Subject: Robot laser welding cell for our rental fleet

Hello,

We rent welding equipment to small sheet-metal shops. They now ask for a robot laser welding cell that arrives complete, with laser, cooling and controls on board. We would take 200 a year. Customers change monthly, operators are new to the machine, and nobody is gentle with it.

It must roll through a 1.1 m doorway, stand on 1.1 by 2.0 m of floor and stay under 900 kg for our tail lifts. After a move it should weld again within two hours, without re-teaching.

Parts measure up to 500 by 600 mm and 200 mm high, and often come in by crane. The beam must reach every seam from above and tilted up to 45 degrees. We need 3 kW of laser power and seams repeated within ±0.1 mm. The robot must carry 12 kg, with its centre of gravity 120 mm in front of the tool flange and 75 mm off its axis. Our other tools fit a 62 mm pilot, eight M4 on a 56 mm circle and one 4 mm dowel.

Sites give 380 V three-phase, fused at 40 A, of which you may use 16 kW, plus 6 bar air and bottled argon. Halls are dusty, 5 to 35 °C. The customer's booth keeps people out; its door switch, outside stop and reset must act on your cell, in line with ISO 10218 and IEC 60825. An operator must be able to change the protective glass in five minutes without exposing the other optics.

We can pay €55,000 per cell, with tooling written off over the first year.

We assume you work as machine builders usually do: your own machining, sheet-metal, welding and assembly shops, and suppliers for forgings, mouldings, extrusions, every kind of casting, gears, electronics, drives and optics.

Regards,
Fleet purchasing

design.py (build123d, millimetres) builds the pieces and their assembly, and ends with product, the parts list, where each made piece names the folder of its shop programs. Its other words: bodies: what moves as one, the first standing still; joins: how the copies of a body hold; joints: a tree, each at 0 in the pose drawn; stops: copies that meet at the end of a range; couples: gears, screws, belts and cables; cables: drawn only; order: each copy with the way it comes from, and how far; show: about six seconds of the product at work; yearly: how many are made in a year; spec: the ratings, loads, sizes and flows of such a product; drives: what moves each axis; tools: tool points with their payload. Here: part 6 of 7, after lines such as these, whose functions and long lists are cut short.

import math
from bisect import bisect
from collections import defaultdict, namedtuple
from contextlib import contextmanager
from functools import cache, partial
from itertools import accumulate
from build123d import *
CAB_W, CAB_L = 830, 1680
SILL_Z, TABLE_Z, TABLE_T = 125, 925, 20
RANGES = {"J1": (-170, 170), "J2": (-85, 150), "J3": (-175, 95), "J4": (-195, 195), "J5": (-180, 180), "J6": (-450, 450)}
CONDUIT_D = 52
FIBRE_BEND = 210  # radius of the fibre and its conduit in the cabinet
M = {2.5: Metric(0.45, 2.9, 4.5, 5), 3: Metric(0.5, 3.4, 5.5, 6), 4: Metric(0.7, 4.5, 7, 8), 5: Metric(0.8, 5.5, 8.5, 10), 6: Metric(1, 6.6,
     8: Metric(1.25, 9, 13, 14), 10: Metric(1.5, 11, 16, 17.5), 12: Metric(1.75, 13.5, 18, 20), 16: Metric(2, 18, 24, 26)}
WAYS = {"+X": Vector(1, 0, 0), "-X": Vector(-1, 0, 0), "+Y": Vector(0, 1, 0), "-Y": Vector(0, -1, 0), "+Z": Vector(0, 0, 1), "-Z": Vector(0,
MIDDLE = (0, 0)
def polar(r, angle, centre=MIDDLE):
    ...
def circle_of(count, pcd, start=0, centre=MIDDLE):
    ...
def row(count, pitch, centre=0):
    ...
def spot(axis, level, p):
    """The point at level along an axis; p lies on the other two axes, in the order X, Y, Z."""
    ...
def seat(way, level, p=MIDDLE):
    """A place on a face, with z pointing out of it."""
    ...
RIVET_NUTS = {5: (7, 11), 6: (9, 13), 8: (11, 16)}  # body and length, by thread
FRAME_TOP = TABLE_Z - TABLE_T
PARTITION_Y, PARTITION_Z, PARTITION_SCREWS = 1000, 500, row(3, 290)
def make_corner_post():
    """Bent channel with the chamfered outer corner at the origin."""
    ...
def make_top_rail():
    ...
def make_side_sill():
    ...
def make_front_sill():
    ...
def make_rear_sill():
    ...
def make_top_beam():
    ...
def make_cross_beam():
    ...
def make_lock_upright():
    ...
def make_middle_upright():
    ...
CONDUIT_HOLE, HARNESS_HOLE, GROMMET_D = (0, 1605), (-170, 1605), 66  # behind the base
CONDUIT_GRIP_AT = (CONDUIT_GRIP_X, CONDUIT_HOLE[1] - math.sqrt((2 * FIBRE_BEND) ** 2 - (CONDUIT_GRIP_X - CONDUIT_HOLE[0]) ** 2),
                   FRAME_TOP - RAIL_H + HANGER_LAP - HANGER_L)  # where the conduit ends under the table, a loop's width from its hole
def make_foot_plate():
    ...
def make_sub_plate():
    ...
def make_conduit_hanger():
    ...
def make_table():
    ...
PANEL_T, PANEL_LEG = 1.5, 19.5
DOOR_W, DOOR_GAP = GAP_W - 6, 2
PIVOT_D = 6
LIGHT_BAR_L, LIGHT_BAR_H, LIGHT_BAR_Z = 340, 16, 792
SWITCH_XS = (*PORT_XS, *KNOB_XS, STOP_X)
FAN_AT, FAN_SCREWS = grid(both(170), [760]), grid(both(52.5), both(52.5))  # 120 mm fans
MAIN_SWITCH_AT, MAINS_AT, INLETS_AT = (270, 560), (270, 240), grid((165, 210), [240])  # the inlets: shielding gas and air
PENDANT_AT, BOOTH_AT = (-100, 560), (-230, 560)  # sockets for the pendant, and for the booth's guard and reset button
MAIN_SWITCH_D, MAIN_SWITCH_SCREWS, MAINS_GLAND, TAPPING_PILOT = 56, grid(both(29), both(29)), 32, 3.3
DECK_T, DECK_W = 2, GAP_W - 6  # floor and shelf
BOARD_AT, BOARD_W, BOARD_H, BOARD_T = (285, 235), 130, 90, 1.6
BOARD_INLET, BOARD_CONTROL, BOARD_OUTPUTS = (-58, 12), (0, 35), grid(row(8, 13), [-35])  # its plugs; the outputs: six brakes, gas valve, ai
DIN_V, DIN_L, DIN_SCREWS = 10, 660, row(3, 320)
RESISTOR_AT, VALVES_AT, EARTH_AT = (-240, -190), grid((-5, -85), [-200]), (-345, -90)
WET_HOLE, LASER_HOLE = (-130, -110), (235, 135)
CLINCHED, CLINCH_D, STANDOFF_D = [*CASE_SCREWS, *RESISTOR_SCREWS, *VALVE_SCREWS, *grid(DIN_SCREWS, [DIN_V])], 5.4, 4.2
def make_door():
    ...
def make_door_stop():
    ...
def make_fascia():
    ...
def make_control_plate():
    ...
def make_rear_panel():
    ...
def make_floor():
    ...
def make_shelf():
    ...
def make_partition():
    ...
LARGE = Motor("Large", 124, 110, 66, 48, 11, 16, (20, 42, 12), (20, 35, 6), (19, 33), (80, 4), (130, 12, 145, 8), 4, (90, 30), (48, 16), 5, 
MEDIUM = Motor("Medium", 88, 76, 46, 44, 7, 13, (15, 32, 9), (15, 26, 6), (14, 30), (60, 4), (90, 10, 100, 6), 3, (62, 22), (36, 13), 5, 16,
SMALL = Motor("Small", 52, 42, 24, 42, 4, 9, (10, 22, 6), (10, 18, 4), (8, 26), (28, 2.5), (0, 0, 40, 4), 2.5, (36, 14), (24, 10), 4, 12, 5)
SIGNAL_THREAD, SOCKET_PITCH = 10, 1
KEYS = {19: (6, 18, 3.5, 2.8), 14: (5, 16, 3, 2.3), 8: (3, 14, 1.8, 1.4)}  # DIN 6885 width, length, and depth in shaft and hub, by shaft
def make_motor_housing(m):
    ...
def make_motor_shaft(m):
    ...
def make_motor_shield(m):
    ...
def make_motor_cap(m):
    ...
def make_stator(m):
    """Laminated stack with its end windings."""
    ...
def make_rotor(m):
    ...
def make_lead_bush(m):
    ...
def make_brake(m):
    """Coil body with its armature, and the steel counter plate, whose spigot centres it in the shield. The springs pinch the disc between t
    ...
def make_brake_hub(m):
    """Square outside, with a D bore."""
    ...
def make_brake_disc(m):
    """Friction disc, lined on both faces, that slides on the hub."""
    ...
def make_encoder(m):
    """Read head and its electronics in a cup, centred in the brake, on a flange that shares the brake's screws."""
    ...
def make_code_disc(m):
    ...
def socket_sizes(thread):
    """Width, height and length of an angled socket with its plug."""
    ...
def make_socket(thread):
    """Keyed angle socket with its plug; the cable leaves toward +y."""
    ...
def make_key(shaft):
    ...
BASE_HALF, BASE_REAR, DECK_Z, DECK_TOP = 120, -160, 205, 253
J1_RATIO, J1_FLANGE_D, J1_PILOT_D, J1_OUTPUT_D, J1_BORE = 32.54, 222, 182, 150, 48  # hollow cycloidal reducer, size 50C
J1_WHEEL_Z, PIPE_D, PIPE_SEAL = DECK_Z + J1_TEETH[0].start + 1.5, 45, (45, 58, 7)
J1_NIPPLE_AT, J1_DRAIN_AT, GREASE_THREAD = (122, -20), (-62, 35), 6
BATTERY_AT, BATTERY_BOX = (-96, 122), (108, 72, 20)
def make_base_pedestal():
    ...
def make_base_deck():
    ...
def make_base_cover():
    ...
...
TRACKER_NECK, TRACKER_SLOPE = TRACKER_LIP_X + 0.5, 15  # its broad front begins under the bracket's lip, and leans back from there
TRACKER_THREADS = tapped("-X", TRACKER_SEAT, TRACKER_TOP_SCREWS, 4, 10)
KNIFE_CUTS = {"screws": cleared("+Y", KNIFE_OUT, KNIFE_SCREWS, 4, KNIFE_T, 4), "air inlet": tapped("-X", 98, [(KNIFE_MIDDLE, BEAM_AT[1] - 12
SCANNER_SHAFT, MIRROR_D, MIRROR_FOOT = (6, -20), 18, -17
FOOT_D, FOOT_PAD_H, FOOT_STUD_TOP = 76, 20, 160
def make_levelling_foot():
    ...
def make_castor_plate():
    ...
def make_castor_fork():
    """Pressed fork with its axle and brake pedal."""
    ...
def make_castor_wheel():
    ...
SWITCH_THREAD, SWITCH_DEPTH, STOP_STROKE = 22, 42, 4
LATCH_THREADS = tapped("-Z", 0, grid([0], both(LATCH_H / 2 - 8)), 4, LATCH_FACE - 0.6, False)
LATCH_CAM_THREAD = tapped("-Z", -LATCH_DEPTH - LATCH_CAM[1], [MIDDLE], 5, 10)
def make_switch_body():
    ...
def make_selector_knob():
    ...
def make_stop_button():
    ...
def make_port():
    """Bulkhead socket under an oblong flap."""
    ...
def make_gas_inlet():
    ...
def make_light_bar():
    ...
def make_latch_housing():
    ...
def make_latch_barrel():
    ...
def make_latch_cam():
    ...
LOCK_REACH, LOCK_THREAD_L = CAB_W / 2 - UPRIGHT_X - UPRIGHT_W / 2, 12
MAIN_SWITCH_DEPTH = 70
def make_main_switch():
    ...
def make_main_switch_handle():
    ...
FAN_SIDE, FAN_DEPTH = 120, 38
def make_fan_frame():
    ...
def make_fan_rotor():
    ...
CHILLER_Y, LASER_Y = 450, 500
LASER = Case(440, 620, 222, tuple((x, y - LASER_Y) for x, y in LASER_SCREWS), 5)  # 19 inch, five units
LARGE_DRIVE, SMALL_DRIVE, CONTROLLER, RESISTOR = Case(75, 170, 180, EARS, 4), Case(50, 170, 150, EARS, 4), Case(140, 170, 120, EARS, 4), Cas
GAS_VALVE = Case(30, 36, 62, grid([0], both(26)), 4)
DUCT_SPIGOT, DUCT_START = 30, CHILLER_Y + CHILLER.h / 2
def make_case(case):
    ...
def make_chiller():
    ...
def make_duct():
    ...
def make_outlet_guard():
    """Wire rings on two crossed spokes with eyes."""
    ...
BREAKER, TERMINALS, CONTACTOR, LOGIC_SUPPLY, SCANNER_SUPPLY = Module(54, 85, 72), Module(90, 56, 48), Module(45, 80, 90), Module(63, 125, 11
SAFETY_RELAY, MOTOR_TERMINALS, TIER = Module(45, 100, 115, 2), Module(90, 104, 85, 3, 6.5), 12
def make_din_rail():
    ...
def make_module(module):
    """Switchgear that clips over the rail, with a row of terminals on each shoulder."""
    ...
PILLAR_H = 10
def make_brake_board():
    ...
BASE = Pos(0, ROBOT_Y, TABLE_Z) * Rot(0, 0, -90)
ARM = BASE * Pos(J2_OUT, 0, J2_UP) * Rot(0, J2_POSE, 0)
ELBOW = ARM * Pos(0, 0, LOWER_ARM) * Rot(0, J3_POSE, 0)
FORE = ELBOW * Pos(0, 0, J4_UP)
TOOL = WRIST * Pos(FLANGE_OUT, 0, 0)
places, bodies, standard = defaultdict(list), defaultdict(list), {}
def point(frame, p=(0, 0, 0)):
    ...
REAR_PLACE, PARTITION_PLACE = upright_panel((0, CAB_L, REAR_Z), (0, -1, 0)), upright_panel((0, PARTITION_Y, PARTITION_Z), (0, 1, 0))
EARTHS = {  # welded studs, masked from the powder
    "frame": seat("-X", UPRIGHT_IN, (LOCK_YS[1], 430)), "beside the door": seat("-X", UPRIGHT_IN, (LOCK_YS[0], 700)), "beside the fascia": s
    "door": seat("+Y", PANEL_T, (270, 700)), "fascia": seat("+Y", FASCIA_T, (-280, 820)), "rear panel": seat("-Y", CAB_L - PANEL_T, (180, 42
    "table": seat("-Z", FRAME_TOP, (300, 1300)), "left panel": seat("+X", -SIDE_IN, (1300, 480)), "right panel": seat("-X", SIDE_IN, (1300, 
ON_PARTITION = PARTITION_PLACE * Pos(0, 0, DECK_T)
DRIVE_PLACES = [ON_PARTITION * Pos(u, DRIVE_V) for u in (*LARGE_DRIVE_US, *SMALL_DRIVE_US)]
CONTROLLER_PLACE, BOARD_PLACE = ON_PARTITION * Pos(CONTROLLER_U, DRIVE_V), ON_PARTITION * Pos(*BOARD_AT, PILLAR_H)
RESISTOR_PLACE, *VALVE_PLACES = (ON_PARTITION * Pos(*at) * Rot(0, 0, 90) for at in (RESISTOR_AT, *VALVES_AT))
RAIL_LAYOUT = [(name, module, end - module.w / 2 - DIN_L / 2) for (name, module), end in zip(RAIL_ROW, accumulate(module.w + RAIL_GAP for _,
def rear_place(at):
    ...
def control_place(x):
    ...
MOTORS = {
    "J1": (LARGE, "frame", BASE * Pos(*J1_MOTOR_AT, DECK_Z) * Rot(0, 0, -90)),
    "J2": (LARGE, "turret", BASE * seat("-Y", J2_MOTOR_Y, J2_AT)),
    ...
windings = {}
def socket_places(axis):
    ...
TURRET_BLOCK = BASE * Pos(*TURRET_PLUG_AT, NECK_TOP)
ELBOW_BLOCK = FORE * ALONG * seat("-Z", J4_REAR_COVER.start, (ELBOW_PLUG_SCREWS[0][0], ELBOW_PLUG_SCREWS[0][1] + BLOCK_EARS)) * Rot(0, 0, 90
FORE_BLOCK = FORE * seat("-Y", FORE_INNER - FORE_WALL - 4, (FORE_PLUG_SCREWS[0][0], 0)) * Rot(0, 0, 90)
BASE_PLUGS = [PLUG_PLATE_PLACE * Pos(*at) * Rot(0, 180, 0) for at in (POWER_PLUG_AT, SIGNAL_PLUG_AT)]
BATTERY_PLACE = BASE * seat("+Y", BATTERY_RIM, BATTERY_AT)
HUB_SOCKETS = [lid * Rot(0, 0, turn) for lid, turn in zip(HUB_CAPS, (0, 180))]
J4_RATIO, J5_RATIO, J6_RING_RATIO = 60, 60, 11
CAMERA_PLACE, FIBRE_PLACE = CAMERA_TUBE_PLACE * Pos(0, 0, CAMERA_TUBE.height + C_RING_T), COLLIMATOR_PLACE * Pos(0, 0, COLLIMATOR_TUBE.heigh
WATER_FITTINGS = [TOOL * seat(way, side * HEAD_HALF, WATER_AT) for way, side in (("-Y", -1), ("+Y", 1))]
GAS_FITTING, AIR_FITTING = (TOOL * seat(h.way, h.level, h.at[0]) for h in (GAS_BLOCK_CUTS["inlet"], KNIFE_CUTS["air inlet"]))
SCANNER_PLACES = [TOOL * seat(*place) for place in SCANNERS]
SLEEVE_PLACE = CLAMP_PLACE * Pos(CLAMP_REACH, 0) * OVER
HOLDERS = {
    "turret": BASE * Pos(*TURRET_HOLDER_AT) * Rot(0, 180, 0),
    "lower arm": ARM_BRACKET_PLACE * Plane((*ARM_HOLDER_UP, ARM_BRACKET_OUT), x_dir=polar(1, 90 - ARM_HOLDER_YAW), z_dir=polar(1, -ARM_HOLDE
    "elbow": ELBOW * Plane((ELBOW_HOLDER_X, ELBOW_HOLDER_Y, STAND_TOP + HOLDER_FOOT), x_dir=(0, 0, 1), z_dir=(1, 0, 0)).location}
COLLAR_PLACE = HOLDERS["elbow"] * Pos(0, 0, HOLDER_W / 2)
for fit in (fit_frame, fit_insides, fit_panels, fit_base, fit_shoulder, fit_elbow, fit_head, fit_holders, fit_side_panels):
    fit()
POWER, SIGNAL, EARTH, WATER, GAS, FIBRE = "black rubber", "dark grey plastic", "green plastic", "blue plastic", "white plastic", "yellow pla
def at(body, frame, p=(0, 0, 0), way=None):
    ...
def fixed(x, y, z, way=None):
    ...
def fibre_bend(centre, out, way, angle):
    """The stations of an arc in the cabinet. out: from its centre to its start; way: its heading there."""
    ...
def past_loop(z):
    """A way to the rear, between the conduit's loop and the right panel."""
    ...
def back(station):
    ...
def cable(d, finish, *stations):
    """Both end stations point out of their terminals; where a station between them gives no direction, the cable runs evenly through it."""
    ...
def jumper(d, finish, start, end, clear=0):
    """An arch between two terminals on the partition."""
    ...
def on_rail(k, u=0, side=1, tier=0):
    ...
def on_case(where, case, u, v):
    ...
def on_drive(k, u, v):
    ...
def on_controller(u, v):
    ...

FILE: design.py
def in_port(place, a=0):
    return at("frame", place, (a, 0, -SWITCH_DEPTH), "-Z")


def on_board(u, v):
    return at("frame", BOARD_PLACE, (u, v, BOARD_T), "+Z")


def on_stud(name, body="frame"):
    return at(body, EARTHS[name], (0, EARTH_TAG[1] / 2, STUD_FOOT + EARTH_TAG[2]), (0, 1, 1))


def through(hole, k, way):
    """The k-th way through one of the partition's grommets."""
    return at("frame", PARTITION_PLACE, (*polar(17 * (k < 9), 40 * k, hole), 0), way)


def lay_fibre():
    """From the laser through the partition, round a quarter bend onto a slope, and over an arch into the conduit's mouth."""
    start, hole = Vector(FIBRE_EXIT), Vector(through(LASER_HOLE, 9, "+Z")[1])
    middle, arch = (start + hole) / 2, CONDUIT_FOOT.position - spot("Y", 0, polar(FIBRE_BEND, FIBRE_LEAN))
    corner = Vector(hole.X, arch.Y, hole.Z)
    run = arch - corner
    slope = math.degrees(math.atan2(run.Z, run.X) + math.asin(FIBRE_BEND / run.length))
    up, out = (spot("Y", 0, polar(1, slope + turn)) for turn in (0, 90))
    *over, mouth = fibre_bend(arch, out, up, slope + 90 - FIBRE_LEAN)
    cable(8, FIBRE, fixed(*start, "+Y"), fixed(*middle, hole - Vector(start.X, middle.Y, start.Z)), fixed(*hole, "+Y"),
          *fibre_bend(corner + (up - WAYS["+Y"]) * FIBRE_BEND, -up, WAYS["+Y"], 90), *over, back(mouth))


def wire_cabinet():
    breaker, terminals, laser, chiller, servos, first, second, motors, relay, logic, scanner = range(len(RAIL_LAYOUT))
    switch, mains = rear_place(MAIN_SWITCH_AT), rear_place(MAINS_AT)
    cable(MAINS_D, POWER, at("frame", mains, (0, 0, 22), "-Z"), at("frame", mains, (0, 0, -60), "-Z"), at("frame", mains, (0, -140, -215)), at("frame", switch, (0, 14, -MAIN_SWITCH_DEPTH), "-Z"))
    cable(16, POWER, at("frame", switch, (0, -14, -MAIN_SWITCH_DEPTH), "-Z"), past_loop(MAIN_SWITCH_AT[1]), on_rail(breaker))
    for d, start, end in ((12, on_rail(breaker, 0, -1), on_rail(terminals, 35, -1)), *((12, on_rail(terminals, u), on_rail(laser + k)) for k, u in enumerate((5, -15, -35))),
                          (9, on_rail(servos, 0, -1), on_rail(first)), (9, on_rail(first, -15, -1), on_rail(second, 5, -1)),
                          (9, on_rail(second), on_drive(2, 20, -20)), (9, on_drive(2, -20, -20), on_drive(1, 0, -20)), (9, on_drive(1, 0, 10), on_drive(0, 0, 10)), (9, on_drive(2, 0, 10), on_drive(3, 12, 10)),
                          (9, on_drive(3, -12, -20), on_drive(4, 12, -20)), (9, on_drive(4, -12, 10), on_drive(5, 12, 10)), (6, on_drive(0, -20, -20), on_case(RESISTOR_PLACE, RESISTOR, 0, 60)),
                          (6, on_rail(chiller, -15, -1), on_rail(logic, -20, -1)), (6, on_rail(chiller, 15, -1), on_rail(scanner, 0, -1))):
        jumper(d, POWER, start, end, 150)
    for k in range(len(DRIVE_PLACES) - 1):
        jumper(DC_LINK_D, POWER, on_drive(k, DC_LINK_U, DC_LINK_V), on_drive(k + 1, -DC_LINK_U, DC_LINK_V))
    jumper(4, EARTH, on_rail(terminals, -25, -1), at("frame", ON_PARTITION, (EARTH_AT[0], EARTH_AT[1] + 5, 1), "+Z"), 60)
    for u, side, name, way in ((-15, -1, "frame", past_loop(380)), (-5, -1, "rear panel", past_loop(400)), (5, -1, "right panel", fixed(300, 1220, 330)),
                               (15, -1, "left panel", fixed(-60, 1290, 470)), (35, 1, "table", fixed(270, 1240, 700))):
        cable(4, EARTH, on_rail(terminals, u, side), way, on_stud(name))
    cable(4, EARTH, on_stud("beside the door"), fixed(320, 100, 625), on_stud("door", "door"))
    cable(4, EARTH, on_stud("beside the fascia"), fixed(-315, 85, 745), on_stud("fascia"))
    for k, u in enumerate(row(6, 2 * MOTOR_TERMINALS.pitch)):
        jumper(MOTOR_CABLES[k < 3], POWER, on_drive(k, 0, -70), on_rail(motors, u, 1, 2), 180)
        jumper(3, SIGNAL, on_board(*BOARD_OUTPUTS[k]), on_rail(motors, u), 190)
        jumper(4, SIGNAL, on_drive(k, -12, 60), on_drive(k + 1, 12, 45) if k < 5 else on_controller(-55, 60))
    for start, end in ((on_rail(logic, -20), on_rail(relay, -15, 1, 1)), (on_rail(logic, -10), on_controller(0, -70)), (on_rail(relay, -15, -1), on_rail(first, 15, -1)),
                       (on_rail(relay, -5, -1), on_rail(second, 15, -1)), (on_rail(relay, 5), on_board(*BOARD_INLET)), (on_rail(relay, -15), on_controller(25, -70)),
                       (on_controller(55, 60), on_board(*BOARD_CONTROL)), *((on_board(*output), on_case(valve, GAS_VALVE, 0, 0)) for output, valve in zip(BOARD_OUTPUTS[6:], VALVE_PLACES))):
        jumper(5, SIGNAL, start, end, 130)
    for u, (x, z) in zip((10, 20), FAN_AT):
        cable(4, SIGNAL, on_rail(logic, u), fixed(-230, 1230, 700), fixed(x + 45, CAB_L - 200, z + 40), fixed(x + 45, CAB_L - PANEL_T - FAN_DEPTH, z + 42, "-Y"))
    cable(6, SIGNAL, on_controller(-30, -70), in_port(rear_place(PENDANT_AT), -4))
    cable(6, SIGNAL, on_rail(relay, -15, -1, 1), in_port(rear_place(PENDANT_AT), 4))
    cable(8, SIGNAL, on_rail(relay, 15, -1, 1), in_port(rear_place(BOOTH_AT)))

    sources = [*(on_controller(55, v) for v in row(4, 18, -25)), on_rail(relay, -5, 1, 1), on_rail(relay, 5, 1, 1), on_controller(55, 25)]
    ends = [*(in_port(control_place(x)) for x in SWITCH_XS), fixed(-LIGHT_BAR_L / 2, 12, LIGHT_BAR_Z, "+Y")]
    for k, (start, end) in enumerate(zip(sources, ends)):  # to the fascia, beside the laser
        hole = through(LASER_HOLE, k, "-Z")
        x, _, z = hole[1]
        cable(4, SIGNAL, start, fixed(x + 15, PARTITION_Y + 170, (z + start[1][2]) / 2), hole, fixed(x - 50, 300, z + 120, "-Y"), fixed(x - 20, 110, 770 + 5 * k), fixed(end[1][0] - 25, 72, 770 + 5 * k), end)
    laser_back, chiller_back = LASER_Y + LASER.h / 2, DUCT_START
    cable(4, SIGNAL, on_rail(relay, 5, -1), fixed(-230, PARTITION_Y + 170, 540), fixed(-240, PARTITION_Y + 110, 600), through(LASER_HOLE, 7, "-Z"), fixed(-210, laser_back, 680, "+Y"))
    cable(6, SIGNAL, on_controller(55, -70), fixed(-215, PARTITION_Y + 160, 615), through(LASER_HOLE, 8, "-Z"), fixed(-190, laser_back, 710, "+Y"))
    cable(4, SIGNAL, fixed(-280, chiller_back, 450, "+Y"), fixed(-385, 850, 530), fixed(-385, 850, 630), fixed(-280, 865, 730), fixed(-205, laser_back, 735, "+Y"))
    cable(4, SIGNAL, on_controller(-55, -70), fixed(30, PARTITION_Y + 200, 480), through(WET_HOLE, 4, "-Z"), fixed(180, chiller_back, 420, "+Y"))
    cable(14, POWER, on_rail(laser, 0, -1), fixed(203, PARTITION_Y + 136, 391), fixed(151, PARTITION_Y + 125, 348), through(WET_HOLE, 2, "-Z"), fixed(140, PARTITION_Y - 90, 470), fixed(250, PARTITION_Y - 60, 510),
          fixed(385, PARTITION_Y - 95, 570), fixed(385, PARTITION_Y - 100, 630), fixed(280, PARTITION_Y - 90, 690), fixed(170, laser_back, 690, "+Y"))
    cable(12, POWER, on_rail(chiller, 0, -1), fixed(102, PARTITION_Y + 90, 426), through(WET_HOLE, 0, "-Z"), fixed(110, chiller_back, 390, "+Y"))
    for k in (0, 1):
        x, y = -390, PARTITION_Y - 130 + 25 * k
        cable(16, WATER, fixed(-260 + 40 * k, chiller_back, 490, "+Y"), fixed(-310, y + 10, 500), fixed(x, y + 10, 560), fixed(x, y + 10, 630), fixed(-290, y + 20, 745 + 25 * k), fixed(-150 + 40 * k, laser_back, 760, "+Y"))

    def into_conduit(k):
        """A lead's way up beside the conduit's mouth, and over into it."""
        a, b = polar(19, 45 * (k + 0.5))
        return [at("frame", CONDUIT_FOOT, p, way) for p, way in (((-110 - a, b, 0), "+Z"), ((-55, b, 55 + a), "+X"), ((a, b, 0), "+Z"))]

    lay_fibre()
    for k in (0, 1):
        cable(6, WATER, fixed(150, chiller_back, 340 + 20 * k, "+Y"), through(WET_HOLE, 5 + 2 * k, "+Z"), fixed(50 - 10 * k, 1250, 440), *into_conduit(4 + k))
    for k, (inlet, valve) in enumerate(zip(INLETS_AT, VALVE_PLACES)):
        x = valve.position.X
        cable(6, GAS, at("frame", rear_place(inlet), (0, 0, -30), "-Z"), past_loop(200 + 15 * k), fixed(x + 20, PARTITION_Y + 60, 225), at("frame", valve, (-GAS_VALVE.w / 2, 0, 14), "-X"))
        cable(6, GAS, at("frame", valve, (GAS_VALVE.w / 2, 0, 14), "+X"), fixed(x, PARTITION_Y + 60, 355, "+Y"), fixed(10 * k, 1260, 450), *into_conduit(6 + k))
    for k, start in enumerate((on_rail(scanner), *(on_controller(u, 60) for u in row(3, 25)))):
        cable(5, SIGNAL, start, fixed(-70, 1290 + 8 * k, 640), *into_conduit(k))
    x, y = HARNESS_HOLE
    cable(TRUNK_D, POWER, on_case(ON_PARTITION * Pos(RAIL_LAYOUT[motors][2], DIN_V), MOTOR_TERMINALS, 0, 0), fixed(x, 1440, 620), fixed(x - 12, y, FRAME_TOP - 60, "+Z"), fixed(x - 12, y, TABLE_Z, "+Z"), fixed(x + 45, y - 28, TABLE_Z + 112),
          at("frame", BASE_PLUGS[0], BASE_OUTLET, "+X"))
    for k in range(6):
        a, b = polar(5.5, 60 * k)
        cable(5, SIGNAL, on_drive(k, 0, -45), fixed(-60 + a, 1245 + b, 600 + 6 * k), fixed(x + 30 + a, 1480, 680 + b), fixed(x + 14 + a, y + b, FRAME_TOP - 60, "+Z"), fixed(x + 14 + a, y + b, TABLE_Z, "+Z"),
              at("frame", BASE_PLUGS[1] * Pos(0, a, -b), BASE_OUTLET, "+X"))


MOTOR_CABLES, ENCODER_CABLE, TRUNK_D = (6.5, 9), 4, 22  # of a small and of a larger motor
DC_LINK_D, DC_LINK_U, DC_LINK_V = 7, 4, 30  # the twisted pair, and its two terminals on each drive


def motor_leads(axis, power, signal):
    """The stations of the power cable, which has the brake's cores, and of the encoder's. Under the cap, leads go on from the sockets to windings, brake and encoder."""
    m, body, frame = MOTORS[axis]
    inside, phase = m.cap_back + 5, round((m.lead_hole - 2) / 2.25, 1)
    shift = m.sockets[0][0] + m.power_thread / 2 - 3 - m.lead_at[0]
    leads = [(phase, p, m.stack_top - m.stack - m.winding) for p in circle_of(3, 1.16 * phase, 0, m.lead_at)]
    for d, (x, y), end in (*leads, (1.2, (m.lead_at[0] + 0.7 - m.lead_hole / 2, 0), m.brake_back + 3)):
        cable(d, POWER, at(body, frame, (x + shift, y, inside), "+Z"), at(body, frame, (x, y, m.brake_back - 2), "+Z"), at(body, frame, (x, y, end), "-Z"))
    cable(2, SIGNAL, at(body, frame, (m.sockets[1][0] - 2.5, 4, inside), "+Z"), at(body, frame, (m.sockets[1][0] - 2.5, 4, m.brake_back - 2), "-Z"))
    for where, thread, d, finish, stations in zip(socket_places(axis), (m.power_thread, SIGNAL_THREAD), (MOTOR_CABLES[m is not SMALL], ENCODER_CABLE), (POWER, SIGNAL), (power, signal)):
        _, high, long = socket_sizes(thread)
        cable(d, finish, *stations, at(body, where, (0, long, high / 2), "+Y"))

def wire_arm():
    def in_plug(k, a, b):
        return at("frame", BASE_PLUGS[k], (a, b, -BASE_PLUG_IN), "-Z")

    def on_block(body, where, way, a=0, z=BLOCK_H / 2):
        reach = {"X": BLOCK_L / 2, "Y": BLOCK_W / 2, "Z": BLOCK_H}[way[1]]
        return at(body, where, spot(way, reach * (1 if "+" in way else -1), (a, z)), way)

    def along(body, frame, *points):
        return [at(body, frame, p) for p in points]

    def up_the_pipe(x, y):
        return at("frame", BASE, (x, y, CABLE_PIPE.start), "+Z"), at("turret", BASE, (x, y, NECK_Z), "+Z")

    def through_j4(y, z):
        return at("elbow", FORE, (BARREL_REAR - 12, y, z), "+X"), at("forearm", FORE, (FOREARM_ROOT + 30, y, z), "+X")

    on_turret, on_elbow, on_forearm = (partial(on_block, *where) for where in (("turret", TURRET_BLOCK), ("elbow", ELBOW_BLOCK), ("forearm", FORE_BLOCK)))
    motor_leads("J1", [in_plug(0, -8, -8)], [in_plug(1, 0, -10)])
    x, y = CELL_FUSE_AT
    cable(1.5, SIGNAL, at("frame", BATTERY_PLACE, (BATTERY_HOLDER[0] / 2 - 6, y - 9, 12), "+X"), at("frame", BATTERY_PLACE, (x, y - 3, CELL_FUSE[2]), "+Z"))
    cable(3, SIGNAL, at("frame", BATTERY_PLACE, (x - 2, y + CELL_FUSE[1] / 2, 3), "+Y"), at("frame", BATTERY_PLACE, (x - 2, 10, 8), "+Y"),
          at("frame", BASE, (BATTERY_AT[0] + 36, BASE_HALF - 3, BATTERY_AT[1] - 22), "-Y"), at("frame", BASE, (-70, 30, 104)), in_plug(1, -10, 6))
    cable(13, POWER, in_plug(0, 8, 4), *up_the_pipe(-9, -7), on_turret("-Y", -13))
    cable(10, SIGNAL, in_plug(1, 4, 8), *up_the_pipe(3, -11), on_turret("-Y", -1))
    motor_leads("J2", [in_plug(0, -6, 7), *up_the_pipe(11, 0), *along("turret", BASE, (19, 2, 347), (34, 24, 384), (96, 96, 376))], [on_turret("+Z", 13, 0), *along("turret", BASE, (28, 99, 390))])
    outside, inside = ([at("lower arm", socket, p, way) for socket in HUB_SOCKETS] for p, way in (((0, 0, SOCKET_OUT), "+Z"), ((0, *SOCKET_OUTLET), "+Y")))
    cable(HARNESS_D, POWER, on_turret("-X", 0, 16), *along("turret", BASE, (-79, 15, 363), (-91, -79, 369), (-43, -162, 331), (95, -208, 378), (125, -209, 441)),
          *along("lower arm", BASE, (48, -218, 567), (-28, -293, 534), (-1, -304, 459)), outside[0])
    cable(HARNESS_D, POWER, inside[0], *along("lower arm", ARM, (6, -148, 75), (14, -142, 130), (8, -132, 203), (8, -112, 368), (8, -108, 500)), inside[1])
    cable(HARNESS_D, POWER, outside[1], *along("elbow", ELBOW, (-42, -254, 41), (-52, -250, 135), (30, -172, 203)), on_elbow("+Y"))  # an open loop round J3
    motor_leads("J3", [on_elbow("+Z", 12, 6), *along("elbow", ELBOW, (-6, 10, 130), (33, 36, 64), (39, 70, 48), (-2, 132, 57))],
                [on_elbow("+Z", 12, -6), *along("elbow", ELBOW, (8, 2, 137), (24, 36, 77), (12, 61, 48), (-21, 120, 55))])
    motor_leads("J4", [on_elbow("+Z", 3, 6), *along("elbow", ELBOW, (14, -12, 148), (54, 52, 110), (76, 98, 112), (115, 107, 113), (128, 122, 118), (123, 170, 135))],
                [on_elbow("+Z", 3, -6), *along("elbow", ELBOW, (16, -22, 146), (58, 56, 101), (86, 104, 107), (108, 109, 108), (130, 121, 113))])
    for d, finish, side in ((9, POWER, 1), (7, SIGNAL, -1)):
        cable(d, finish, on_elbow("+Z", -9, 6 * side), at("elbow", FORE, (16, -15, 6 * side)), *through_j4(10, 6 * side), at("forearm", FORE, (324, -28, 6 * side)), on_forearm("+Y", 6 * side))
    motor_leads("J5", [on_forearm("-Y", 15, 6), *along("forearm", FORE, (416, -42, 30))], [on_forearm("-Y", 6)])
    motor_leads("J6", [on_forearm("-Y", -8)], [on_forearm("-Y", -16)])


def wire_head():
    """The leads between the conduit's end and the head"""
    middle, mouth = polar(CLAMP_REACH, CLAMP_TURN, BEAM_AT), CLAMP_X + CLAMP_H / 2
    toward = Vector(*FIBRE_AT) - Vector(*middle)
    side = math.degrees(math.atan2(toward.Y, toward.X))
    qbh_in, qbh_out = (at("flange", FIBRE_PLACE, (side * QBH_WATER[0], 0, QBH_WATER[1]), way) for side, way in ((1, "+X"), (-1, "-X")))
    water_in, water_out, gas, air = (at("flange", where, (0, 0, FITTING_L), "+Z") for where in (*WATER_FITTINGS, GAS_FITTING, AIR_FITTING))
    # The fibre leaves the sleeve on the side of its socket, and steps 35 aside in 180: two bends of 240 radius.
    cable(8, POWER, at("flange", TOOL, (mouth, *polar(18, side, middle)), "+X"), at("flange", FIBRE_PLACE, (0, 0, QBH_L), "+Z"))
    cable(6, POWER, water_out, at("flange", TOOL, (6, 70, 179)), qbh_in)
    # The others are bundled behind it, and part on the far side of the head.
    ends = [(4, at("flange", TOOL, (DRIVER_BOX[0][0], -26, HEAD_FRONT + 7), "-X"), ((-115, -33, 176), (-50, -33, 178))),
            (4, at("flange", TOOL, (DRIVER_BOX[0][0], -26, HEAD_FRONT + 14), "-X"), ((-115, -37, 178), (-54, -37, 181))),
            (4, at("flange", TOOL, (TRACKER_NECK + 0.5, -46, 222), "-X"), ((-115, -42, 175), (-40, -44, 176), (55, -46, 204))),
            (6, gas, ((-115, -46, 168), (0, -56, 160), (84, -88, 150))),
            (6, water_in, ((-115, -40, 168), (-30, -48, 166), (40, -74, 164))),
            (6, air, ((-115, -40, 160), (-52, -36, 138), (-16, -26, 108), (-12, 14, 104), (16, 40, 114))),
            (4, at("flange", TOOL, (CAMERA_LEAD_X, -CAMERA[0] / 2, BEAM_AT[1]), "-Y"), ((-150, -36, 170), (-104, -44, 146))),
            (6, qbh_out, ((-120, -32, 183), (-80, -46, 186)))]
    for k, (d, end, ways) in enumerate(ends):
        start = polar(12, side + 40 + 40 * k, middle)
        cable(d, POWER, at("flange", TOOL, (mouth, *start), "+X"), at("flange", TOOL, (-200, *polar(9, side + 40 + 40 * k, (-36, 196)))), *(at("flange", TOOL, p) for p in ways), end)
    for x, way, end in ((66, (85, -63, 207), at("flange", SCANNER_PLACES[0], (-SCANNER_D / 2 - 1, 0, SCANNER_CLAMP[2] + 4), "-X")), (35, (30, -78, 180), at("flange", SCANNER_PLACES[1], (0, 0, SCANNER_L), "+Z"))):
        cable(3, SIGNAL, at("flange", TOOL, (x, DRIVER_BOX[1][0], HEAD_FRONT + 10), "-Y"), at("flange", TOOL, way), end)


CONDUIT_FOOT = Pos(*CONDUIT_GRIP_AT) * Pos(0, 0, 25)
FIBRE_EXIT, FIBRE_LEAN = (-195, LASER_Y + LASER.h / 2, 640), 22  # where the fibre leaves the laser, and its lean in the conduit's mouth
LOOP_RUN, LOOP_Z = Vector(*CONDUIT_HOLE) - Vector(*CONDUIT_GRIP_AT[:2]), 396  # the height where the loop's two legs begin to bend
cable(CONDUIT_D, "#2c2c2e plastic", at("frame", CONDUIT_FOOT, way="-Z"), *fibre_bend(Vector(*CONDUIT_HOLE, LOOP_Z) - LOOP_RUN / 2, -LOOP_RUN.normalized(), WAYS["-Z"], 180),
      fixed(*CONDUIT_HOLE, TABLE_Z + 10, "+Z"), at("turret", HOLDERS["turret"], way="-Z"), at("turret", BASE, (-100, -14, 569)),
      at("lower arm", ARM, (-11, 74, 324)), at("lower arm", HOLDERS["lower arm"], way="+Z"), *(at("elbow", ELBOW, p) for p in ((-119, -7, -34), (-139, -15, 134), (-62, 8, 296))),
      at("elbow", HOLDERS["elbow"], way="+Z"), at("elbow", COLLAR_PLACE, (0, 0, COLLAR_W / 2), "+Z"), at("forearm", ELBOW, (290, -5, 467)), at("forearm", ELBOW, (515, -40, 546)), at("flange", SLEEVE_PLACE, (0, 0, SLEEVE_TOP), "+Z"))
for wire in (wire_cabinet, wire_arm, wire_head):
    wire()


# ---------------------------------------------------------------- materials, finishes and bought parts
YELLOW, BLACK, DARK, GREY, WHITE, RED = "#e8d000 paint", "#303032 paint", "#48484a paint", "#6e6e70 paint", "#e4e4e6 paint", "#b82020 paint"
STEEL, SHEET, GALVANISED, C45, GEAR_STEEL, ALLOY, CAST_ALLOY = "mild steel S235", "steel DC01", "galvanised steel DX51D", "steel C45", "alloy steel 42CrMo4", "aluminium 6061-T6", "aluminium A356"
BRIGHT, BLACKENED, PLASTIC = "aluminium", "blackened steel", "black plastic"
pieces = {}


def made(material, finish, *names, **more):
    pieces.update({name: {"folder": name.lower().replace(" ", "_"), "material": material, "finish": finish, **more} for name in names})


def bought(what, finish, grams, **more):
    """grams: by the name of each of the unit's parts."""
    pieces.update({name: {"bought": what, "finish": finish, "grams": weight, **more} for name, weight in grams.items()})


def thread(d, pitch, start, end, male=True, at=MIDDLE):
    return {"threads": [{"male": male, "d": d, "pitch": pitch, "from": [*at, start], "to": [*at, end]}]}


def threads_of(*patterns):
    return {"threads": [{"male": False, "d": h.d, "pitch": h.pitch, "from": point(seat(h.way, h.level, p)), "to": point(seat(h.way, h.level, p), (0, 0, -h.depth))} for h in patterns for p in h.at]}


made(STEEL, GREY, "Corner post")
made(STEEL, DARK, "Top rail", "Side sill", "Front sill", "Rear sill", "Top beam", "Cross beam", "Lock upright", "Middle upright", "Sub plate", "Conduit hanger", "Door stop")
made(STEEL, "#c4c4c6 paint", "Foot plate", "Table")
made(SHEET, WHITE, "Door", "Side panel", "Rear panel", "Control plate")
made(SHEET, DARK, "Fascia")
made(GALVANISED, "zinc steel", "Floor", "Shelf", "Partition")
made("FR4", "green plastic", "Brake board")
made("cast iron", BLACK, "Base pedestal", "Base deck")
made(CAST_ALLOY, YELLOW, "Turret", "Lower arm", "Elbow", "Forearm")
made(CAST_ALLOY, BLACK, "Wrist housing", **threads_of(WRIST_CUTS["lock rings"]))
made("ABS", YELLOW.replace("paint", "plastic"), "Shoulder cover", "J3 cover", "Forearm cover")
made("ABS", BLACK.replace("paint", "plastic"), "Base cover", "Battery cover")
made("ABS", DARK.replace("paint", "plastic"), "J4 cover")
made(STEEL, BLACK, "Plug plate", "Arm bracket", "Turret bracket")
made("aluminium 5052-H32", YELLOW, "Hub cap")
made(GEAR_STEEL, "steel", "J1 pinion", "J1 wheel")
made("case-hardening steel 16MnCr5", "steel", "J6 pinion", "J6 gear")
made(GEAR_STEEL, BLACKENED, "Stop dog", *(f"{axis} buffer post" for axis in BUFFER_POSTS))
made(C45, "steel", "Cable pipe", "J4 spindle", "Cross shaft", "Eccentric bush")
made(C45, "steel", "Pinion lock ring", **thread(LOCK_RING_THREAD, LOCK_RING_PITCH, 0, LOCK_NUT[2]))
made(STEEL, "steel", "J4 tube")
made(C45, BLACKENED, "Tool flange")
made(STEEL, BLACKENED, "J5 retainer", "J6 washer")
made(ALLOY, YELLOW, "J4 rear cover")
made(ALLOY, BLACK, "J4 ring", "Wrist cover", "Wrist body", "J6 retainer")
made(ALLOY, BLACK, "Head bracket", "Elbow stand")
made(C45, BLACKENED, "Support rod")
made(ALLOY, BRIGHT, "J4 motor plate", "Mirror housing", "Scanner clamp", "Camera tube", "Camera housing", "Collimator tube", "Lens housing", "Focus housing", "Glass drawer", "Tracker bracket", "Rod block")
made("aluminium 5052-H32", BRIGHT, "Mirror cover", "Clamp plate")
made(ALLOY, BRIGHT, "Nozzle tube", **thread(TIP_THREAD, 1, TIP_X, TIP_X - 8, False))
made("copper", "copper", "Nozzle tip", **thread(TIP_THREAD, 1, NOZZLE_TIP.start, TIP_X - 2))
made("brass C360", "nickel", "Gas block")
made("copper", "nickel", "Gas pipe")

for motor, rating, holding, grams in ((LARGE, "2 kW 6.4 N m", 10, (2300, 1000, 1080, 55, 13, 70, 20)), (MEDIUM, "1 kW 3.2 N m", 4, (1050, 450, 390, 20, 7, 45, 12)), (SMALL, "250 W 0.8 N m", 1, (280, 110, 80, 4, 4, 15, 4))):
    size, weights = motor.size, iter(grams)
    made(ALLOY, BLACK, f"{size} motor housing", f"{size} motor shield")
    made(ALLOY, RED, f"{size} motor cap")
    made(C45, "steel", f"{size} motor shaft")
    bought(f"silicone sleeve {motor.lead_hole - 2} x {motor.lead_hole}, cut to length", "white plastic", {f"{size} lead bush": 0.2}, material="silicone")
    bought(f"frameless servo motor {rating} 4500 rpm", "copper", {f"{size} stator": next(weights), f"{size} rotor": next(weights)})
    bought(f"spring-applied brake 24 V {holding} N m with counter plate and hub", BLACKENED, {f"{size} {name}": next(weights) for name in ("brake", "brake disc", "brake hub")})
    bought(f"multi-turn absolute encoder 17 bit 5 V, {motor.encoder[0]} mm", PLASTIC, {f"{size} encoder": next(weights), f"{size} code disc": next(weights)})
for name, sizes in (("Large motor seal", LARGE.seal), ("Medium motor seal", MEDIUM.seal), ("Small motor seal", SMALL.seal), ("Pipe seal", PIPE_SEAL), ("J4 front seal", J4_SEAL), ("J4 rear seal", J4_TUBE_SEAL), ("J6 seal", J6_SEAL),
                    ("J6 inner seal", J6_INNER_SEAL)):
    bought("lip seal {} x {} x {}".format(*sizes), "black rubber", {name: round(sizes[1] * sizes[2] / 30)}, material="rubber NBR")
for size, rating in ((SIGNAL_THREAD, "shielded, 30 V"), (SMALL.power_thread, "630 V 8 A"), (LARGE.power_thread, "630 V 16 A")):
    bought(f"keyed angle socket with plug M{size}, {rating}", PLASTIC, {f"Motor socket M{size}": 2 * size}, **thread(size, SOCKET_PITCH, 0, -5))
for wide, long, *_ in KEYS.values():
    bought(f"parallel key DIN 6885 {wide} x {wide} x {long}", "steel", {f"Key {wide}": round(wide * wide * long / 135, 1)})
for name, sizes, grams in (("J4", J4_BEARING, 700), ("J5", J5_BEARING, 170), ("J6", J6_BEARING, 350)):
    bought("sealed crossed roller bearing {} x {} x {}".format(*sizes), "steel", {f"{name} bearing inner": grams // 3, f"{name} bearing outer": grams - grams // 3})
for name, series, sizes, grams in (("J4 pinion", 3902, J4_PINION_BEARING, 22), ("Pinion", 3202, PINION_BEARING, 66)):
    bought("double-row angular contact ball bearing {}, {} x {} x {}".format(series, *sizes), "steel", {f"{name} bearing inner": grams // 3, f"{name} bearing outer": grams - grams // 3})
bought("drawn cup needle bearing HK1010", "steel", {"Needle bearing": 4})
bought("drawn cup needle bearing HK1512", "steel", {"Pinion needle bearing": 11})
bought("self-locking shaft nut KM2, M15 x 1", "steel", {"Pinion lock nut": 10}, **thread(LOCK_NUT[0], 1, 0, LOCK_NUT[2], False))
for name, (bore, outside) in SHIMS.items():
    bought(f"steel shim pack {bore} x {outside}, in steps of 0.02", "steel", {name: round((outside ** 2 - bore ** 2) / 325, 1)})
for d, length in ((3, MITRE_HUB_D), (J6_RING_PIN_D, 20), ROD_PIN, J2_REDUCER.pin, J3_REDUCER.pin):
    bought(f"coiled spring pin ISO 8748 {d} x {length}", BLACKENED, {f"Spring pin {d}x{length}": round(d * d * length / 220, 1)}, material="spring steel")
bought("hardened thrust washer 10 x 16 x 1", "steel", {"Mitre washer": 1})
bought("sealing cap {} x {}".format(*MITRE_CAP), "black rubber", {"Sealing cap": 10}, material="rubber NBR")
bought(f"polyurethane buffer sleeve {POST_D} x {BUFFER_D} x {BUFFER_L}", "black rubber", {"Buffer": 6}, material="TPU")
bought("edge bush for 46 mm bore", PLASTIC, {"Edge bush": 6}, material="PA6")
bought("eyebolt DIN 580 M10", BLACKENED, {"Eyebolt": 110}, **thread(10, M[10].pitch, 0, -17))
bought("grease nipple DIN 71412 M6 x 1", "zinc steel", {"Grease nipple": 3}, **thread(GREASE_THREAD, 1, 0, -6))
for m, (_, length) in RIVET_NUTS.items():
    bought(f"knurled rivet nut M{m} with thin head", "zinc steel", {f"Rivet nut M{m}": m - 3}, **thread(m, M[m].pitch, -RIVET_NUT_SLEEVE * length, -length, False))
bought(f"earthing weld stud M5 x {STUD_L} with contact flange", "steel", {"Earth stud": 2}, material=STEEL, **thread(5, M[5].pitch, STUD_L, STUD_FOOT))
for name, (m, pitch, across, high) in PANEL_NUTS.items():
    bought(f"lock nut M{m} x {pitch}", "nickel", {name: m // 2}, **thread(m, pitch, 0, high, False))

J1_UNIT, J2_UNIT, J3_UNIT = f"hollow cycloidal reducer 50C {J1_RATIO}:1", f"cycloidal reducer 80N {J2_REDUCER.ratio}:1", f"cycloidal reducer 42N {J3_REDUCER.ratio}:1"
bought(J1_UNIT, BLACK, {"J1 reducer case": 6600})
bought(J1_UNIT, "steel", {"J1 reducer output": 7300})
bought(J1_UNIT, "steel", {"J1 reducer input": 700}, **threads_of(J1_REDUCER_CUTS["input"]))
for name, unit, reducer, grams in (("J2", J2_UNIT, J2_REDUCER, (4000, 5300, 200)), ("J3", J3_UNIT, J3_REDUCER, (2800, 3500, 130))):
    bought(unit, BLACK, {f"{name} reducer case": grams[0], f"{name} reducer input": grams[2]})
    bought(unit, "steel", {f"{name} reducer output": grams[1]}, **threads_of(reducer_cuts(reducer)["output"]))
for axis, ratio, d, grams, nut_z in (("J4", J4_RATIO, 132, (1150, 130), J4_PINION_BEARING_Z), ("J5", J5_RATIO, 84, (240, 190), PINION_BEARING_Z), ("J6", J6_RING_RATIO, 80, (190, 190), PINION_BEARING_Z)):
    bought(f"hypoid reducer gear set {ratio}:1, {d} mm", "steel", {f"{axis} ring gear": grams[0]})
    bought(f"hypoid reducer gear set {ratio}:1, {d} mm", "steel", {f"{axis} hypoid pinion": grams[1]}, **thread(LOCK_NUT[0], 1, PINION_START, nut_z))
bought(f"mitre gear, module {MITRE_MODULE}, {MITRE_TEETH} teeth, case hardened", "steel", {"Driving mitre gear": 15, "Driven mitre gear": 15})

for d, length, _ in (TABLE_PIN, DECK_PIN, WRIST_PIN):
    bought(f"diamond locating pin {d} x {length}, hardened", "steel", {f"Diamond pin {d}": round(d * d * length / 190)})
bought("keyed round connector M40 with plug, 32 poles", BLACK, {"Base plug": 260}, **thread(PLUG_HOLE, 1.5, 0, -BASE_PLUG_IN))
bought("harness junction with keyed plugs", PLASTIC, {"Plug block": 40})
bought("keyed hybrid connector M40, angled socket with plug, 630 V", BLACK, {"Harness socket": 150}, **thread(PLUG_HOLE, 1.5, 0, SOCKET_THREAD_L))
bought(f"cable gland M{MAINS_GLAND}", PLASTIC, {"Mains gland": 25}, **thread(MAINS_GLAND, 1.5, 0, -9))
bought("conduit holder, size 48", "#303032 plastic", {"Conduit holder": 130}, material="PA6", **threads_of(HOLDER_THREADS))
bought("conduit holder with gripping jaws, size 48", "#303032 plastic", {"Conduit grip": 135}, material="PA6", **threads_of(HOLDER_THREADS))
bought("conduit stop collar, size 48", "#303032 plastic", {"Stop collar": 33}, material="PA6")
bought("conduit trumpet with flange, size 48", "#303032 plastic", {"Conduit trumpet": 160}, material="PA6")
for name, grams, male in (("End sleeve", 190, True), ("Sleeve nut", 50, False)):
    bought("conduit end sleeve with guide ring and domed nut, size 48", BRIGHT, {name: grams}, **thread(SLEEVE_D, 1.5, CLAMP_H / 2, SLEEVE_TOP - 6, male))
bought("hinged end holder with toggle catch, size 48", BRIGHT, {"End holder": 240}, **threads_of(END_HOLDER_THREADS))
bought("battery holder 4 x AA with adhesive pad", PLASTIC, {"Battery holder": 18})
bought("resettable fuse 0.5 A in a housing with adhesive pad", PLASTIC, {"Cell fuse": 1})

bought("C-mount camera 24 V 3 W, 28 mm barrel", BLACK, {"Camera": 30}, **thread(*C_MOUNT, 0, 6, False))
bought("C-mount double male ring", BRIGHT, {"C-mount ring": 6}, threads=thread(*C_MOUNT, 0, -C_MOUNT_L)["threads"] + thread(*C_MOUNT, C_RING_T, C_RING_T + C_MOUNT_L)["threads"])
bought("QBH fibre socket, water cooled", BLACK, {"Fibre socket": 150}, **thread(*MOUNT_THREAD, 0, -7))
bought("galvanometer scanner 15 V 10 W, 24 mm barrel", BLACK, {"Scanner": 85})
bought("knurled thumb screw DIN 464 M4 x 12", "steel", {"Thumb screw": 8}, **thread(4, M[4].pitch, 0, -12))
bought("stainless shim ring 26 x 37 x 1", "steel", {"Lens spacer": 4})
bought("scanner driver 15 V 25 W", BRIGHT, {"Scanner driver": 130})
bought("smoked display window 28 x 32", PLASTIC, {"Driver window": 2})
bought("laser seam tracker 24 V 8 W", BRIGHT, {"Seam tracker": 480}, **threads_of(TRACKER_THREADS))
bought("cross-jet air knife", BRIGHT, {"Air knife": 70}, **threads_of(KNIFE_CUTS["air inlet"]))
bought("push-in fitting M8 x 1 for 6 mm tube", "nickel", {"Tube fitting": 9}, **thread(FITTING_THREAD, 1, 0, -6))
for name, what, grams in (("Camera lens", "achromat in a 28 mm cell", 12), ("Laser filter", "1070 nm blocking filter 28 x 2", 3), ("Collimating lens", f"fused silica doublet 28 mm f {COLLIMATOR_F}", 11),
                          ("Fold mirror", f"45 degree rod mirror {MIRROR_D} mm for 1070 nm", 10), ("Dichroic mirror", "dichroic scan mirror 22 x 19 x 2 for 1070 nm", 2),
                          ("Focusing lens", f"fused silica doublet 37 mm f {FOCAL_LENGTH}", 42), ("Cover glass", "cover glass 28 x 4", 5), ("Fixed glass", "cover glass 37 x 4", 9)):
    bought(what, "clear", {name: grams}, material="glass")

bought("levelling foot M16, 76 mm pad", "chrome", {"Levelling foot": 900}, **thread(16, 2, FOOT_STUD_TOP, FOOT_PAD_H + 14))
bought("swivel castor 75 mm with brake, 250 kg", "zinc steel", {"Castor plate": 280, "Castor fork": 330})
bought("swivel castor 75 mm with brake, 250 kg", PLASTIC, {"Castor wheel": 170})
bought("selector switch 22 mm 24 V", BLACK, {"Selector switch": 45}, **thread(SWITCH_THREAD, 1, 0, -22))
bought("selector switch 22 mm 24 V", "chrome", {"Selector knob": 15})
bought("emergency stop switch 22 mm, two break contacts", GREY, {"Stop switch": 45}, **thread(SWITCH_THREAD, 1, 0, -22))
bought("emergency stop switch 22 mm, two break contacts", "#e01818 plastic", {"Stop button": 20})
bought("panel socket 22 mm with flap", "#a8a8a8 plastic", {"Port": 35}, **thread(SWITCH_THREAD, 1, 0, -22))
bought("bulkhead gas coupling M22", "brass", {"Gas inlet": 90}, **thread(SWITCH_THREAD, 1, 0, -16))
bought("LED light bar 24 V 3 W with adhesive flange", "white plastic", {"Light bar": 110})
bought("flush cam latch 32 x 120", DARK, {"Latch housing": 210}, **threads_of(LATCH_THREADS))
bought("flush cam latch 32 x 120", DARK, {"Latch barrel": 35}, **threads_of(LATCH_CAM_THREAD))
bought("latch cam 58 mm", "zinc steel", {"Latch cam": 28})
bought("captive screw lock M6", GREY, {"Panel lock": 50}, **thread(6, 1, 0.5 - LOCK_REACH, -LOCK_REACH - LOCK_THREAD_L))
bought("shoulder screw 6 x 4, M5", BLACKENED, {"Pivot screw": 5}, **thread(5, M[5].pitch, -4, -14))
bought("thrust washer 6 x 12 x 2", "white plastic", {"Thrust washer": 0.2}, material="acetal (POM)")
bought("main switch 400 V 40 A, three poles", "yellow plastic", {"Main switch": 210})
bought("main switch 400 V 40 A, three poles", "#e01818 plastic", {"Main switch handle": 40})
bought("fan 120 mm with brushless motor 24 V 6 W and finger guard", PLASTIC, {"Fan frame": 190, "Fan rotor": 80})
bought("rubber grommet 66 mm for 2 mm sheet", "black rubber", {"Partition grommet": 12}, material="rubber EPDM")
bought("rubber grommet 66 mm for 20 mm plate", "black rubber", {"Table grommet": 35}, material="rubber EPDM")
bought("water chiller with two circuits, 380 V 4 kW, filled", WHITE, {"Chiller": 80000})
bought("fibre laser source 3 kW, 380 V 9 kW, water cooled", DARK, {"Laser source": 55000})
bought("spiral air duct 240 mm", "zinc steel", {"Air duct": 3200})
bought("wire finger guard for a 240 mm outlet", "chrome", {"Outlet guard": 110})
bought("servo drive 380 V 2 kW, 21 A peak", DARK, {"Large servo drive": 2200})
bought("servo drive 380 V 400 W, 5 A peak", DARK, {"Small servo drive": 1100})
bought("six-axis motion controller 24 V 30 W", GREY, {"Motion controller": 1500})
bought("braking resistor 50 ohm 300 W with thermal switch", BRIGHT, {"Braking resistor": 600})
bought("solenoid gas valve 24 V 5 W with pressure switch", "brass", {"Gas valve": 260})
bought("DIN rail 35 x 7.5", "zinc steel", {"DIN rail": 220})
for name, what, grams in (("Main breaker", "circuit breaker 400 V 40 A, three poles", 360), ("Laser breaker", "circuit breaker 400 V 25 A, three poles", 360),
                          ("Branch breaker", "circuit breaker 400 V 16 A, three poles", 360),
                          ("Terminal block", "terminal block 400 V 41 A", 220), ("Motor terminals", "three-tier terminal block 500 V 24 A, 36 poles", 260),
                          ("Contactor", "contactor 400 V 18 A, coil 24 V", 480),
                          ("Safety relay", "configurable safety relay 24 V, six two-channel inputs, instant and delayed outputs", 300),
                          ("Logic supply", "power supply 380 V to 24 V 10 A", 1000), ("Scanner supply", "power supply 380 V to +-15 V 3 A", 450)):
    bought(what, "light grey plastic", {name: grams})
bought("ring terminal M5", "tin", {"Earth tag": 0.5})
pieces.update(standard, **{"Lock nut M16": {"bought": "ISO4035 M16"}, "Stiff nut M5": {"bought": "ISO7040 M5"}, "Clinch nut M4": {"bought": "CLINCH M4"},
                           "Standoff M3": {"bought": f"STANDOFF M3x{PILLAR_H + DECK_T}"}, "Cell": {"bought": "CELL AA"}})

# Rated and peak torque at the joint, and its top speed
DRIVES = {"J1": (490, 1225, 200), "J2": (700, 1900, 200), "J3": (340, 1000, 200), "J4": (33, 95, 370), "J5": (33, 95, 370), "J6": (20, 45, 600)}
drives = [{"joint": axis, "by": windings[axis], "rated": rated, "peak": peak, "speed": speed, "brake": True, **({"with": "J5"} if axis == "J6" else {})} for axis, (rated, peak, speed) in DRIVES.items()]
drives += [{"joint": f"fan {k}", "by": [f"Fan frame-{k}", f"Fan rotor-{k}"], "rated": 0.01, "peak": 0.02, "speed": 16000} for k in (1, 2)]

WELD_PATH = [((-21, 0, 3, 9, 0, -25), 0.8), ((-20, 7, 3, 11, -9, -25), 0.5), ((-6, 5, 8, 20, -12, -25), 0.9), ((9, 5, 7, 28, -14, -25), 0.9), ((12, -3, 22, 36, -20, -25), 0.9),
             ((45, -20, -10, -20, 0, -60), 1.2), ((0, 0, 0, 0, 0, 0), 1)]
show = [{"move": {"selector 1": -90}, "light": True, "seconds": 0.4}, *({"move": dict(zip(RANGES, angles)), "seconds": seconds} for angles, seconds in WELD_PATH)]

if __name__ == "__main__":
    assembly = Compound(children=[
        *[place * make_corner_post() for place in places["Corner post"]],  # Corner post
        *[place * make_side_sill() for place in places["Side sill"]],  # Side sill
        *[place * make_front_sill() for place in places["Front sill"]],  # Front sill
        *[place * make_rear_sill() for place in places["Rear sill"]],  # Rear sill
        *[place * make_cross_beam() for place in places["Cross beam"]],  # Cross beam
        *[place * make_top_rail() for place in places["Top rail"]],  # Top rail
        *[place * make_lock_upright() for place in places["Lock upright"]],  # Lock upright
        *[place * make_middle_upright() for place in places["Middle upright"]],  # Middle upright
        *[place * make_top_beam() for place in places["Top beam"]],  # Top beam
        *[place * make_sub_plate() for place in places["Sub plate"]],  # Sub plate
        *[place * make_conduit_hanger() for place in places["Conduit hanger"]],  # Conduit hanger
        *[place * make_door_stop() for place in places["Door stop"]],  # Door stop
        *[place * make_foot_plate() for place in places["Foot plate"]],  # Foot plate
        *[place * make_earth_stud() for place in places["Earth stud"]],  # Earth stud
        *[place * make_ring(*EARTH_TAG) for place in places["Earth tag"]],  # Earth tag
        *[place * make_stiff_nut() for place in places["Stiff nut M5"]],  # Stiff nut M5
        *[place * make_levelling_foot() for place in places["Levelling foot"]],  # Levelling foot
        *[place * make_nut(16, 24, 8) for place in places["Lock nut M16"]],  # Lock nut M16
        *[place * make_castor_plate() for place in places["Castor plate"]],  # Castor plate
        *[place * make_castor_fork() for place in places["Castor fork"]],  # Castor fork
        *[place * make_castor_wheel() for place in places["Castor wheel"]],  # Castor wheel
        *[place * make_rivet_nut(5) for place in places["Rivet nut M5"]],  # Rivet nut M5
        *[place * make_rivet_nut(6) for place in places["Rivet nut M6"]],  # Rivet nut M6
        *[place * make_rivet_nut(8) for place in places["Rivet nut M8"]],  # Rivet nut M8
        *[place * make_floor() for place in places["Floor"]],  # Floor
        *[place * make_chiller() for place in places["Chiller"]],  # Chiller
        *[place * make_shelf() for place in places["Shelf"]],  # Shelf
        *[place * make_case(LASER) for place in places["Laser source"]],  # Laser source
        *[place * make_partition() for place in places["Partition"]],  # Partition
        *[place * make_clinch_nut() for place in places["Clinch nut M4"]],  # Clinch nut M4
        *[place * make_ring(3, STANDOFF_D, PILLAR_H + DECK_T) for place in places["Standoff M3"]],  # Standoff M3
        *[place * make_grommet(DECK_T) for place in places["Partition grommet"]],  # Partition grommet
        *[place * make_din_rail() for place in places["DIN rail"]],  # DIN rail

        *[place * make_module(BREAKER) for place in places["Main breaker"]],  # Main breaker
        *[place * make_module(TERMINALS) for place in places["Terminal block"]],  # Terminal block
        *[place * make_module(BREAKER) for place in places["Branch breaker"]],  # Branch breaker
        *[place * make_module(BREAKER) for place in places["Laser breaker"]],  # Laser breaker
        *[place * make_module(CONTACTOR) for place in places["Contactor"]],  # Contactor
        *[place * make_module(MOTOR_TERMINALS) for place in places["Motor terminals"]],  # Motor terminals
        *[place * make_module(SAFETY_RELAY) for place in places["Safety relay"]],  # Safety relay
        *[place * make_module(LOGIC_SUPPLY) for place in places["Logic supply"]],  # Logic supply
        *[place * make_module(SCANNER_SUPPLY) for place in places["Scanner supply"]],  # Scanner supply
        *[place * make_case(LARGE_DRIVE) for place in places["Large servo drive"]],  # Large servo drive
        *[place * make_case(SMALL_DRIVE) for place in places["Small servo drive"]],  # Small servo drive
        *[place * make_case(CONTROLLER) for place in places["Motion controller"]],  # Motion controller
        *[place * make_case(RESISTOR) for place in places["Braking resistor"]],  # Braking resistor
        *[place * make_case(GAS_VALVE) for place in places["Gas valve"]],  # Gas valve
        *[place * make_brake_board() for place in places["Brake board"]],  # Brake board
        *[place * make_duct() for place in places["Air duct"]],  # Air duct
        *[place * make_rear_panel() for place in places["Rear panel"]],  # Rear panel
        *[place * make_outlet_guard() for place in places["Outlet guard"]],  # Outlet guard
        *[place * make_fan_frame() for place in places["Fan frame"]],  # Fan frame
        *[place * make_fan_rotor() for place in places["Fan rotor"]],  # Fan rotor
        *[place * make_main_switch() for place in places["Main switch"]],  # Main switch
        *[place * make_main_switch_handle() for place in places["Main switch handle"]],  # Main switch handle
        *[place * make_gland(MAINS_GLAND, MAINS_D) for place in places["Mains gland"]],  # Mains gland
        *[place * make_panel_nut("Gland nut M32") for place in places["Gland nut M32"]],  # Gland nut M32
        *[place * make_gas_inlet() for place in places["Gas inlet"]],  # Gas inlet
        *[place * make_panel_nut("Panel nut M22") for place in places["Panel nut M22"]],  # Panel nut M22
        *[place * make_port() for place in places["Port"]],  # Port
        *[place * make_fascia() for place in places["Fascia"]],  # Fascia
        *[place * make_light_bar() for place in places["Light bar"]],  # Light bar
        *[place * make_control_plate() for place in places["Control plate"]],  # Control plate
        *[place * make_switch_body() for place in places["Selector switch"]],  # Selector switch
        *[place * make_selector_knob() for place in places["Selector knob"]],  # Selector knob
        *[place * make_switch_body() for place in places["Stop switch"]],  # Stop switch
        *[place * make_stop_button() for place in places["Stop button"]],  # Stop button
        *[place * make_ring(PIVOT_D + 0.2, 12, DOOR_GAP) for place in places["Thrust washer"]],  # Thrust washer
        *[place * make_door() for place in places["Door"]],  # Door
        *[place * make_latch_housing() for place in places["Latch housing"]],  # Latch housing
        *[place * make_latch_barrel() for place in places["Latch barrel"]],  # Latch barrel
        *[place * make_latch_cam() for place in places["Latch cam"]],  # Latch cam
        *[place * make_shoulder_screw() for place in places["Pivot screw"]],  # Pivot screw
        *[place * make_table() for place in places["Table"]],  # Table
        *[place * make_grommet(TABLE_T) for place in places["Table grommet"]],  # Table grommet
        *[place * make_conduit_trumpet() for place in places["Conduit trumpet"]],  # Conduit trumpet
        *[place * make_diamond_pin(*TABLE_PIN) for place in places["Diamond pin 12"]],  # Diamond pin 12
        *[place * make_base_pedestal() for place in places["Base pedestal"]],  # Base pedestal
        *[place * make_diamond_pin(*DECK_PIN) for place in places["Diamond pin 8"]],  # Diamond pin 8
        *[place * make_plug_plate() for place in places["Plug plate"]],  # Plug plate
        *[place * make_base_plug() for place in places["Base plug"]],  # Base plug
        *[place * make_panel_nut("Plug nut M40") for place in places["Plug nut M40"]],  # Plug nut M40
        *[place * make_eyebolt() for place in places["Eyebolt"]],  # Eyebolt
        *[place * make_battery_holder() for place in places["Battery holder"]],  # Battery holder
        *[place * make_cell() for place in places["Cell"]],  # Cell
        *[place * make_cell_fuse() for place in places["Cell fuse"]],  # Cell fuse
        *[place * make_battery_cover() for place in places["Battery cover"]],  # Battery cover
        *[place * make_turret() for place in places["Turret"]],  # Turret
        *[place * make_stop_dog() for place in places["Stop dog"]],  # Stop dog
        *[place * make_j1_reducer_case() for place in places["J1 reducer case"]],  # J1 reducer case
        *[place * make_j1_reducer_output() for place in places["J1 reducer output"]],  # J1 reducer output
        *[place * make_j1_reducer_input() for place in places["J1 reducer input"]],  # J1 reducer input
        *[place * make_cable_pipe() for place in places["Cable pipe"]],  # Cable pipe
        *[place * make_j1_wheel() for place in places["J1 wheel"]],  # J1 wheel
        *[place * make_base_deck() for place in places["Base deck"]],  # Base deck
        *[place * make_buffer_post("J1") for place in places["J1 buffer post"]],  # J1 buffer post
        *[place * make_buffer() for place in places["Buffer"]],  # Buffer
        *[place * make_lip_seal(*PIPE_SEAL) for place in places["Pipe seal"]],  # Pipe seal
        *[place * make_grease_nipple() for place in places["Grease nipple"]],  # Grease nipple
        *[place * make_motor_housing(LARGE) for place in places["Large motor housing"]],  # Large motor housing
        *[place * make_stator(LARGE) for place in places["Large stator"]],  # Large stator
        *[place * make_motor_shaft(LARGE) for place in places["Large motor shaft"]],  # Large motor shaft
        *[place * make_rotor(LARGE) for place in places["Large rotor"]],  # Large rotor
        *[place * make_lip_seal(*LARGE.seal) for place in places["Large motor seal"]],  # Large motor seal
        *[place * make_motor_shield(LARGE) for place in places["Large motor shield"]],  # Large motor shield
        *[place * make_lead_bush(LARGE) for place in places["Large lead bush"]],  # Large lead bush
        *[place * make_brake_hub(LARGE) for place in places["Large brake hub"]],  # Large brake hub
        *[place * make_brake_disc(LARGE) for place in places["Large brake disc"]],  # Large brake disc
        *[place * make_brake(LARGE) for place in places["Large brake"]],  # Large brake
        *[place * make_code_disc(LARGE) for place in places["Large code disc"]],  # Large code disc
        *[place * make_encoder(LARGE) for place in places["Large encoder"]],  # Large encoder
        *[place * make_motor_cap(LARGE) for place in places["Large motor cap"]],  # Large motor cap
        *[place * make_socket(LARGE.power_thread) for place in places["Motor socket M16"]],  # Motor socket M16
        *[place * make_socket(SIGNAL_THREAD) for place in places["Motor socket M10"]],  # Motor socket M10
        *[place * make_key(LARGE.tip[0]) for place in places["Key 6"]],  # Key 6
        *[place * make_j1_pinion() for place in places["J1 pinion"]],  # J1 pinion
        *[place * make_base_cover() for place in places["Base cover"]],  # Base cover
        *[place * make_plug_block() for place in places["Plug block"]],  # Plug block
        *[place * make_shoulder_cover() for place in places["Shoulder cover"]],  # Shoulder cover
        *[place * make_reducer_case(J2_REDUCER) for place in places["J2 reducer case"]],  # J2 reducer case
        *[place * make_reducer_output(J2_REDUCER) for place in places["J2 reducer output"]],  # J2 reducer output
        *[place * make_reducer_input(J2_REDUCER) for place in places["J2 reducer input"]],  # J2 reducer input
        *[place * make_lower_arm() for place in places["Lower arm"]],  # Lower arm
        *[place * make_buffer_post("J2") for place in places["J2 buffer post"]],  # J2 buffer post
        *[place * make_buffer_post("J3") for place in places["J3 buffer post"]],  # J3 buffer post
        *[place * make_spring_pin(*J2_REDUCER.pin) for place in places["Spring pin 12x35"]],  # Spring pin 12x35
        *[place * make_elbow() for place in places["Elbow"]],  # Elbow
        *[place * make_inner_ring(*J4_BEARING) for place in places["J4 bearing inner"]],  # J4 bearing inner
        *[place * make_outer_ring(*J4_BEARING) for place in places["J4 bearing outer"]],  # J4 bearing outer
        *[place * make_j4_spindle() for place in places["J4 spindle"]],  # J4 spindle
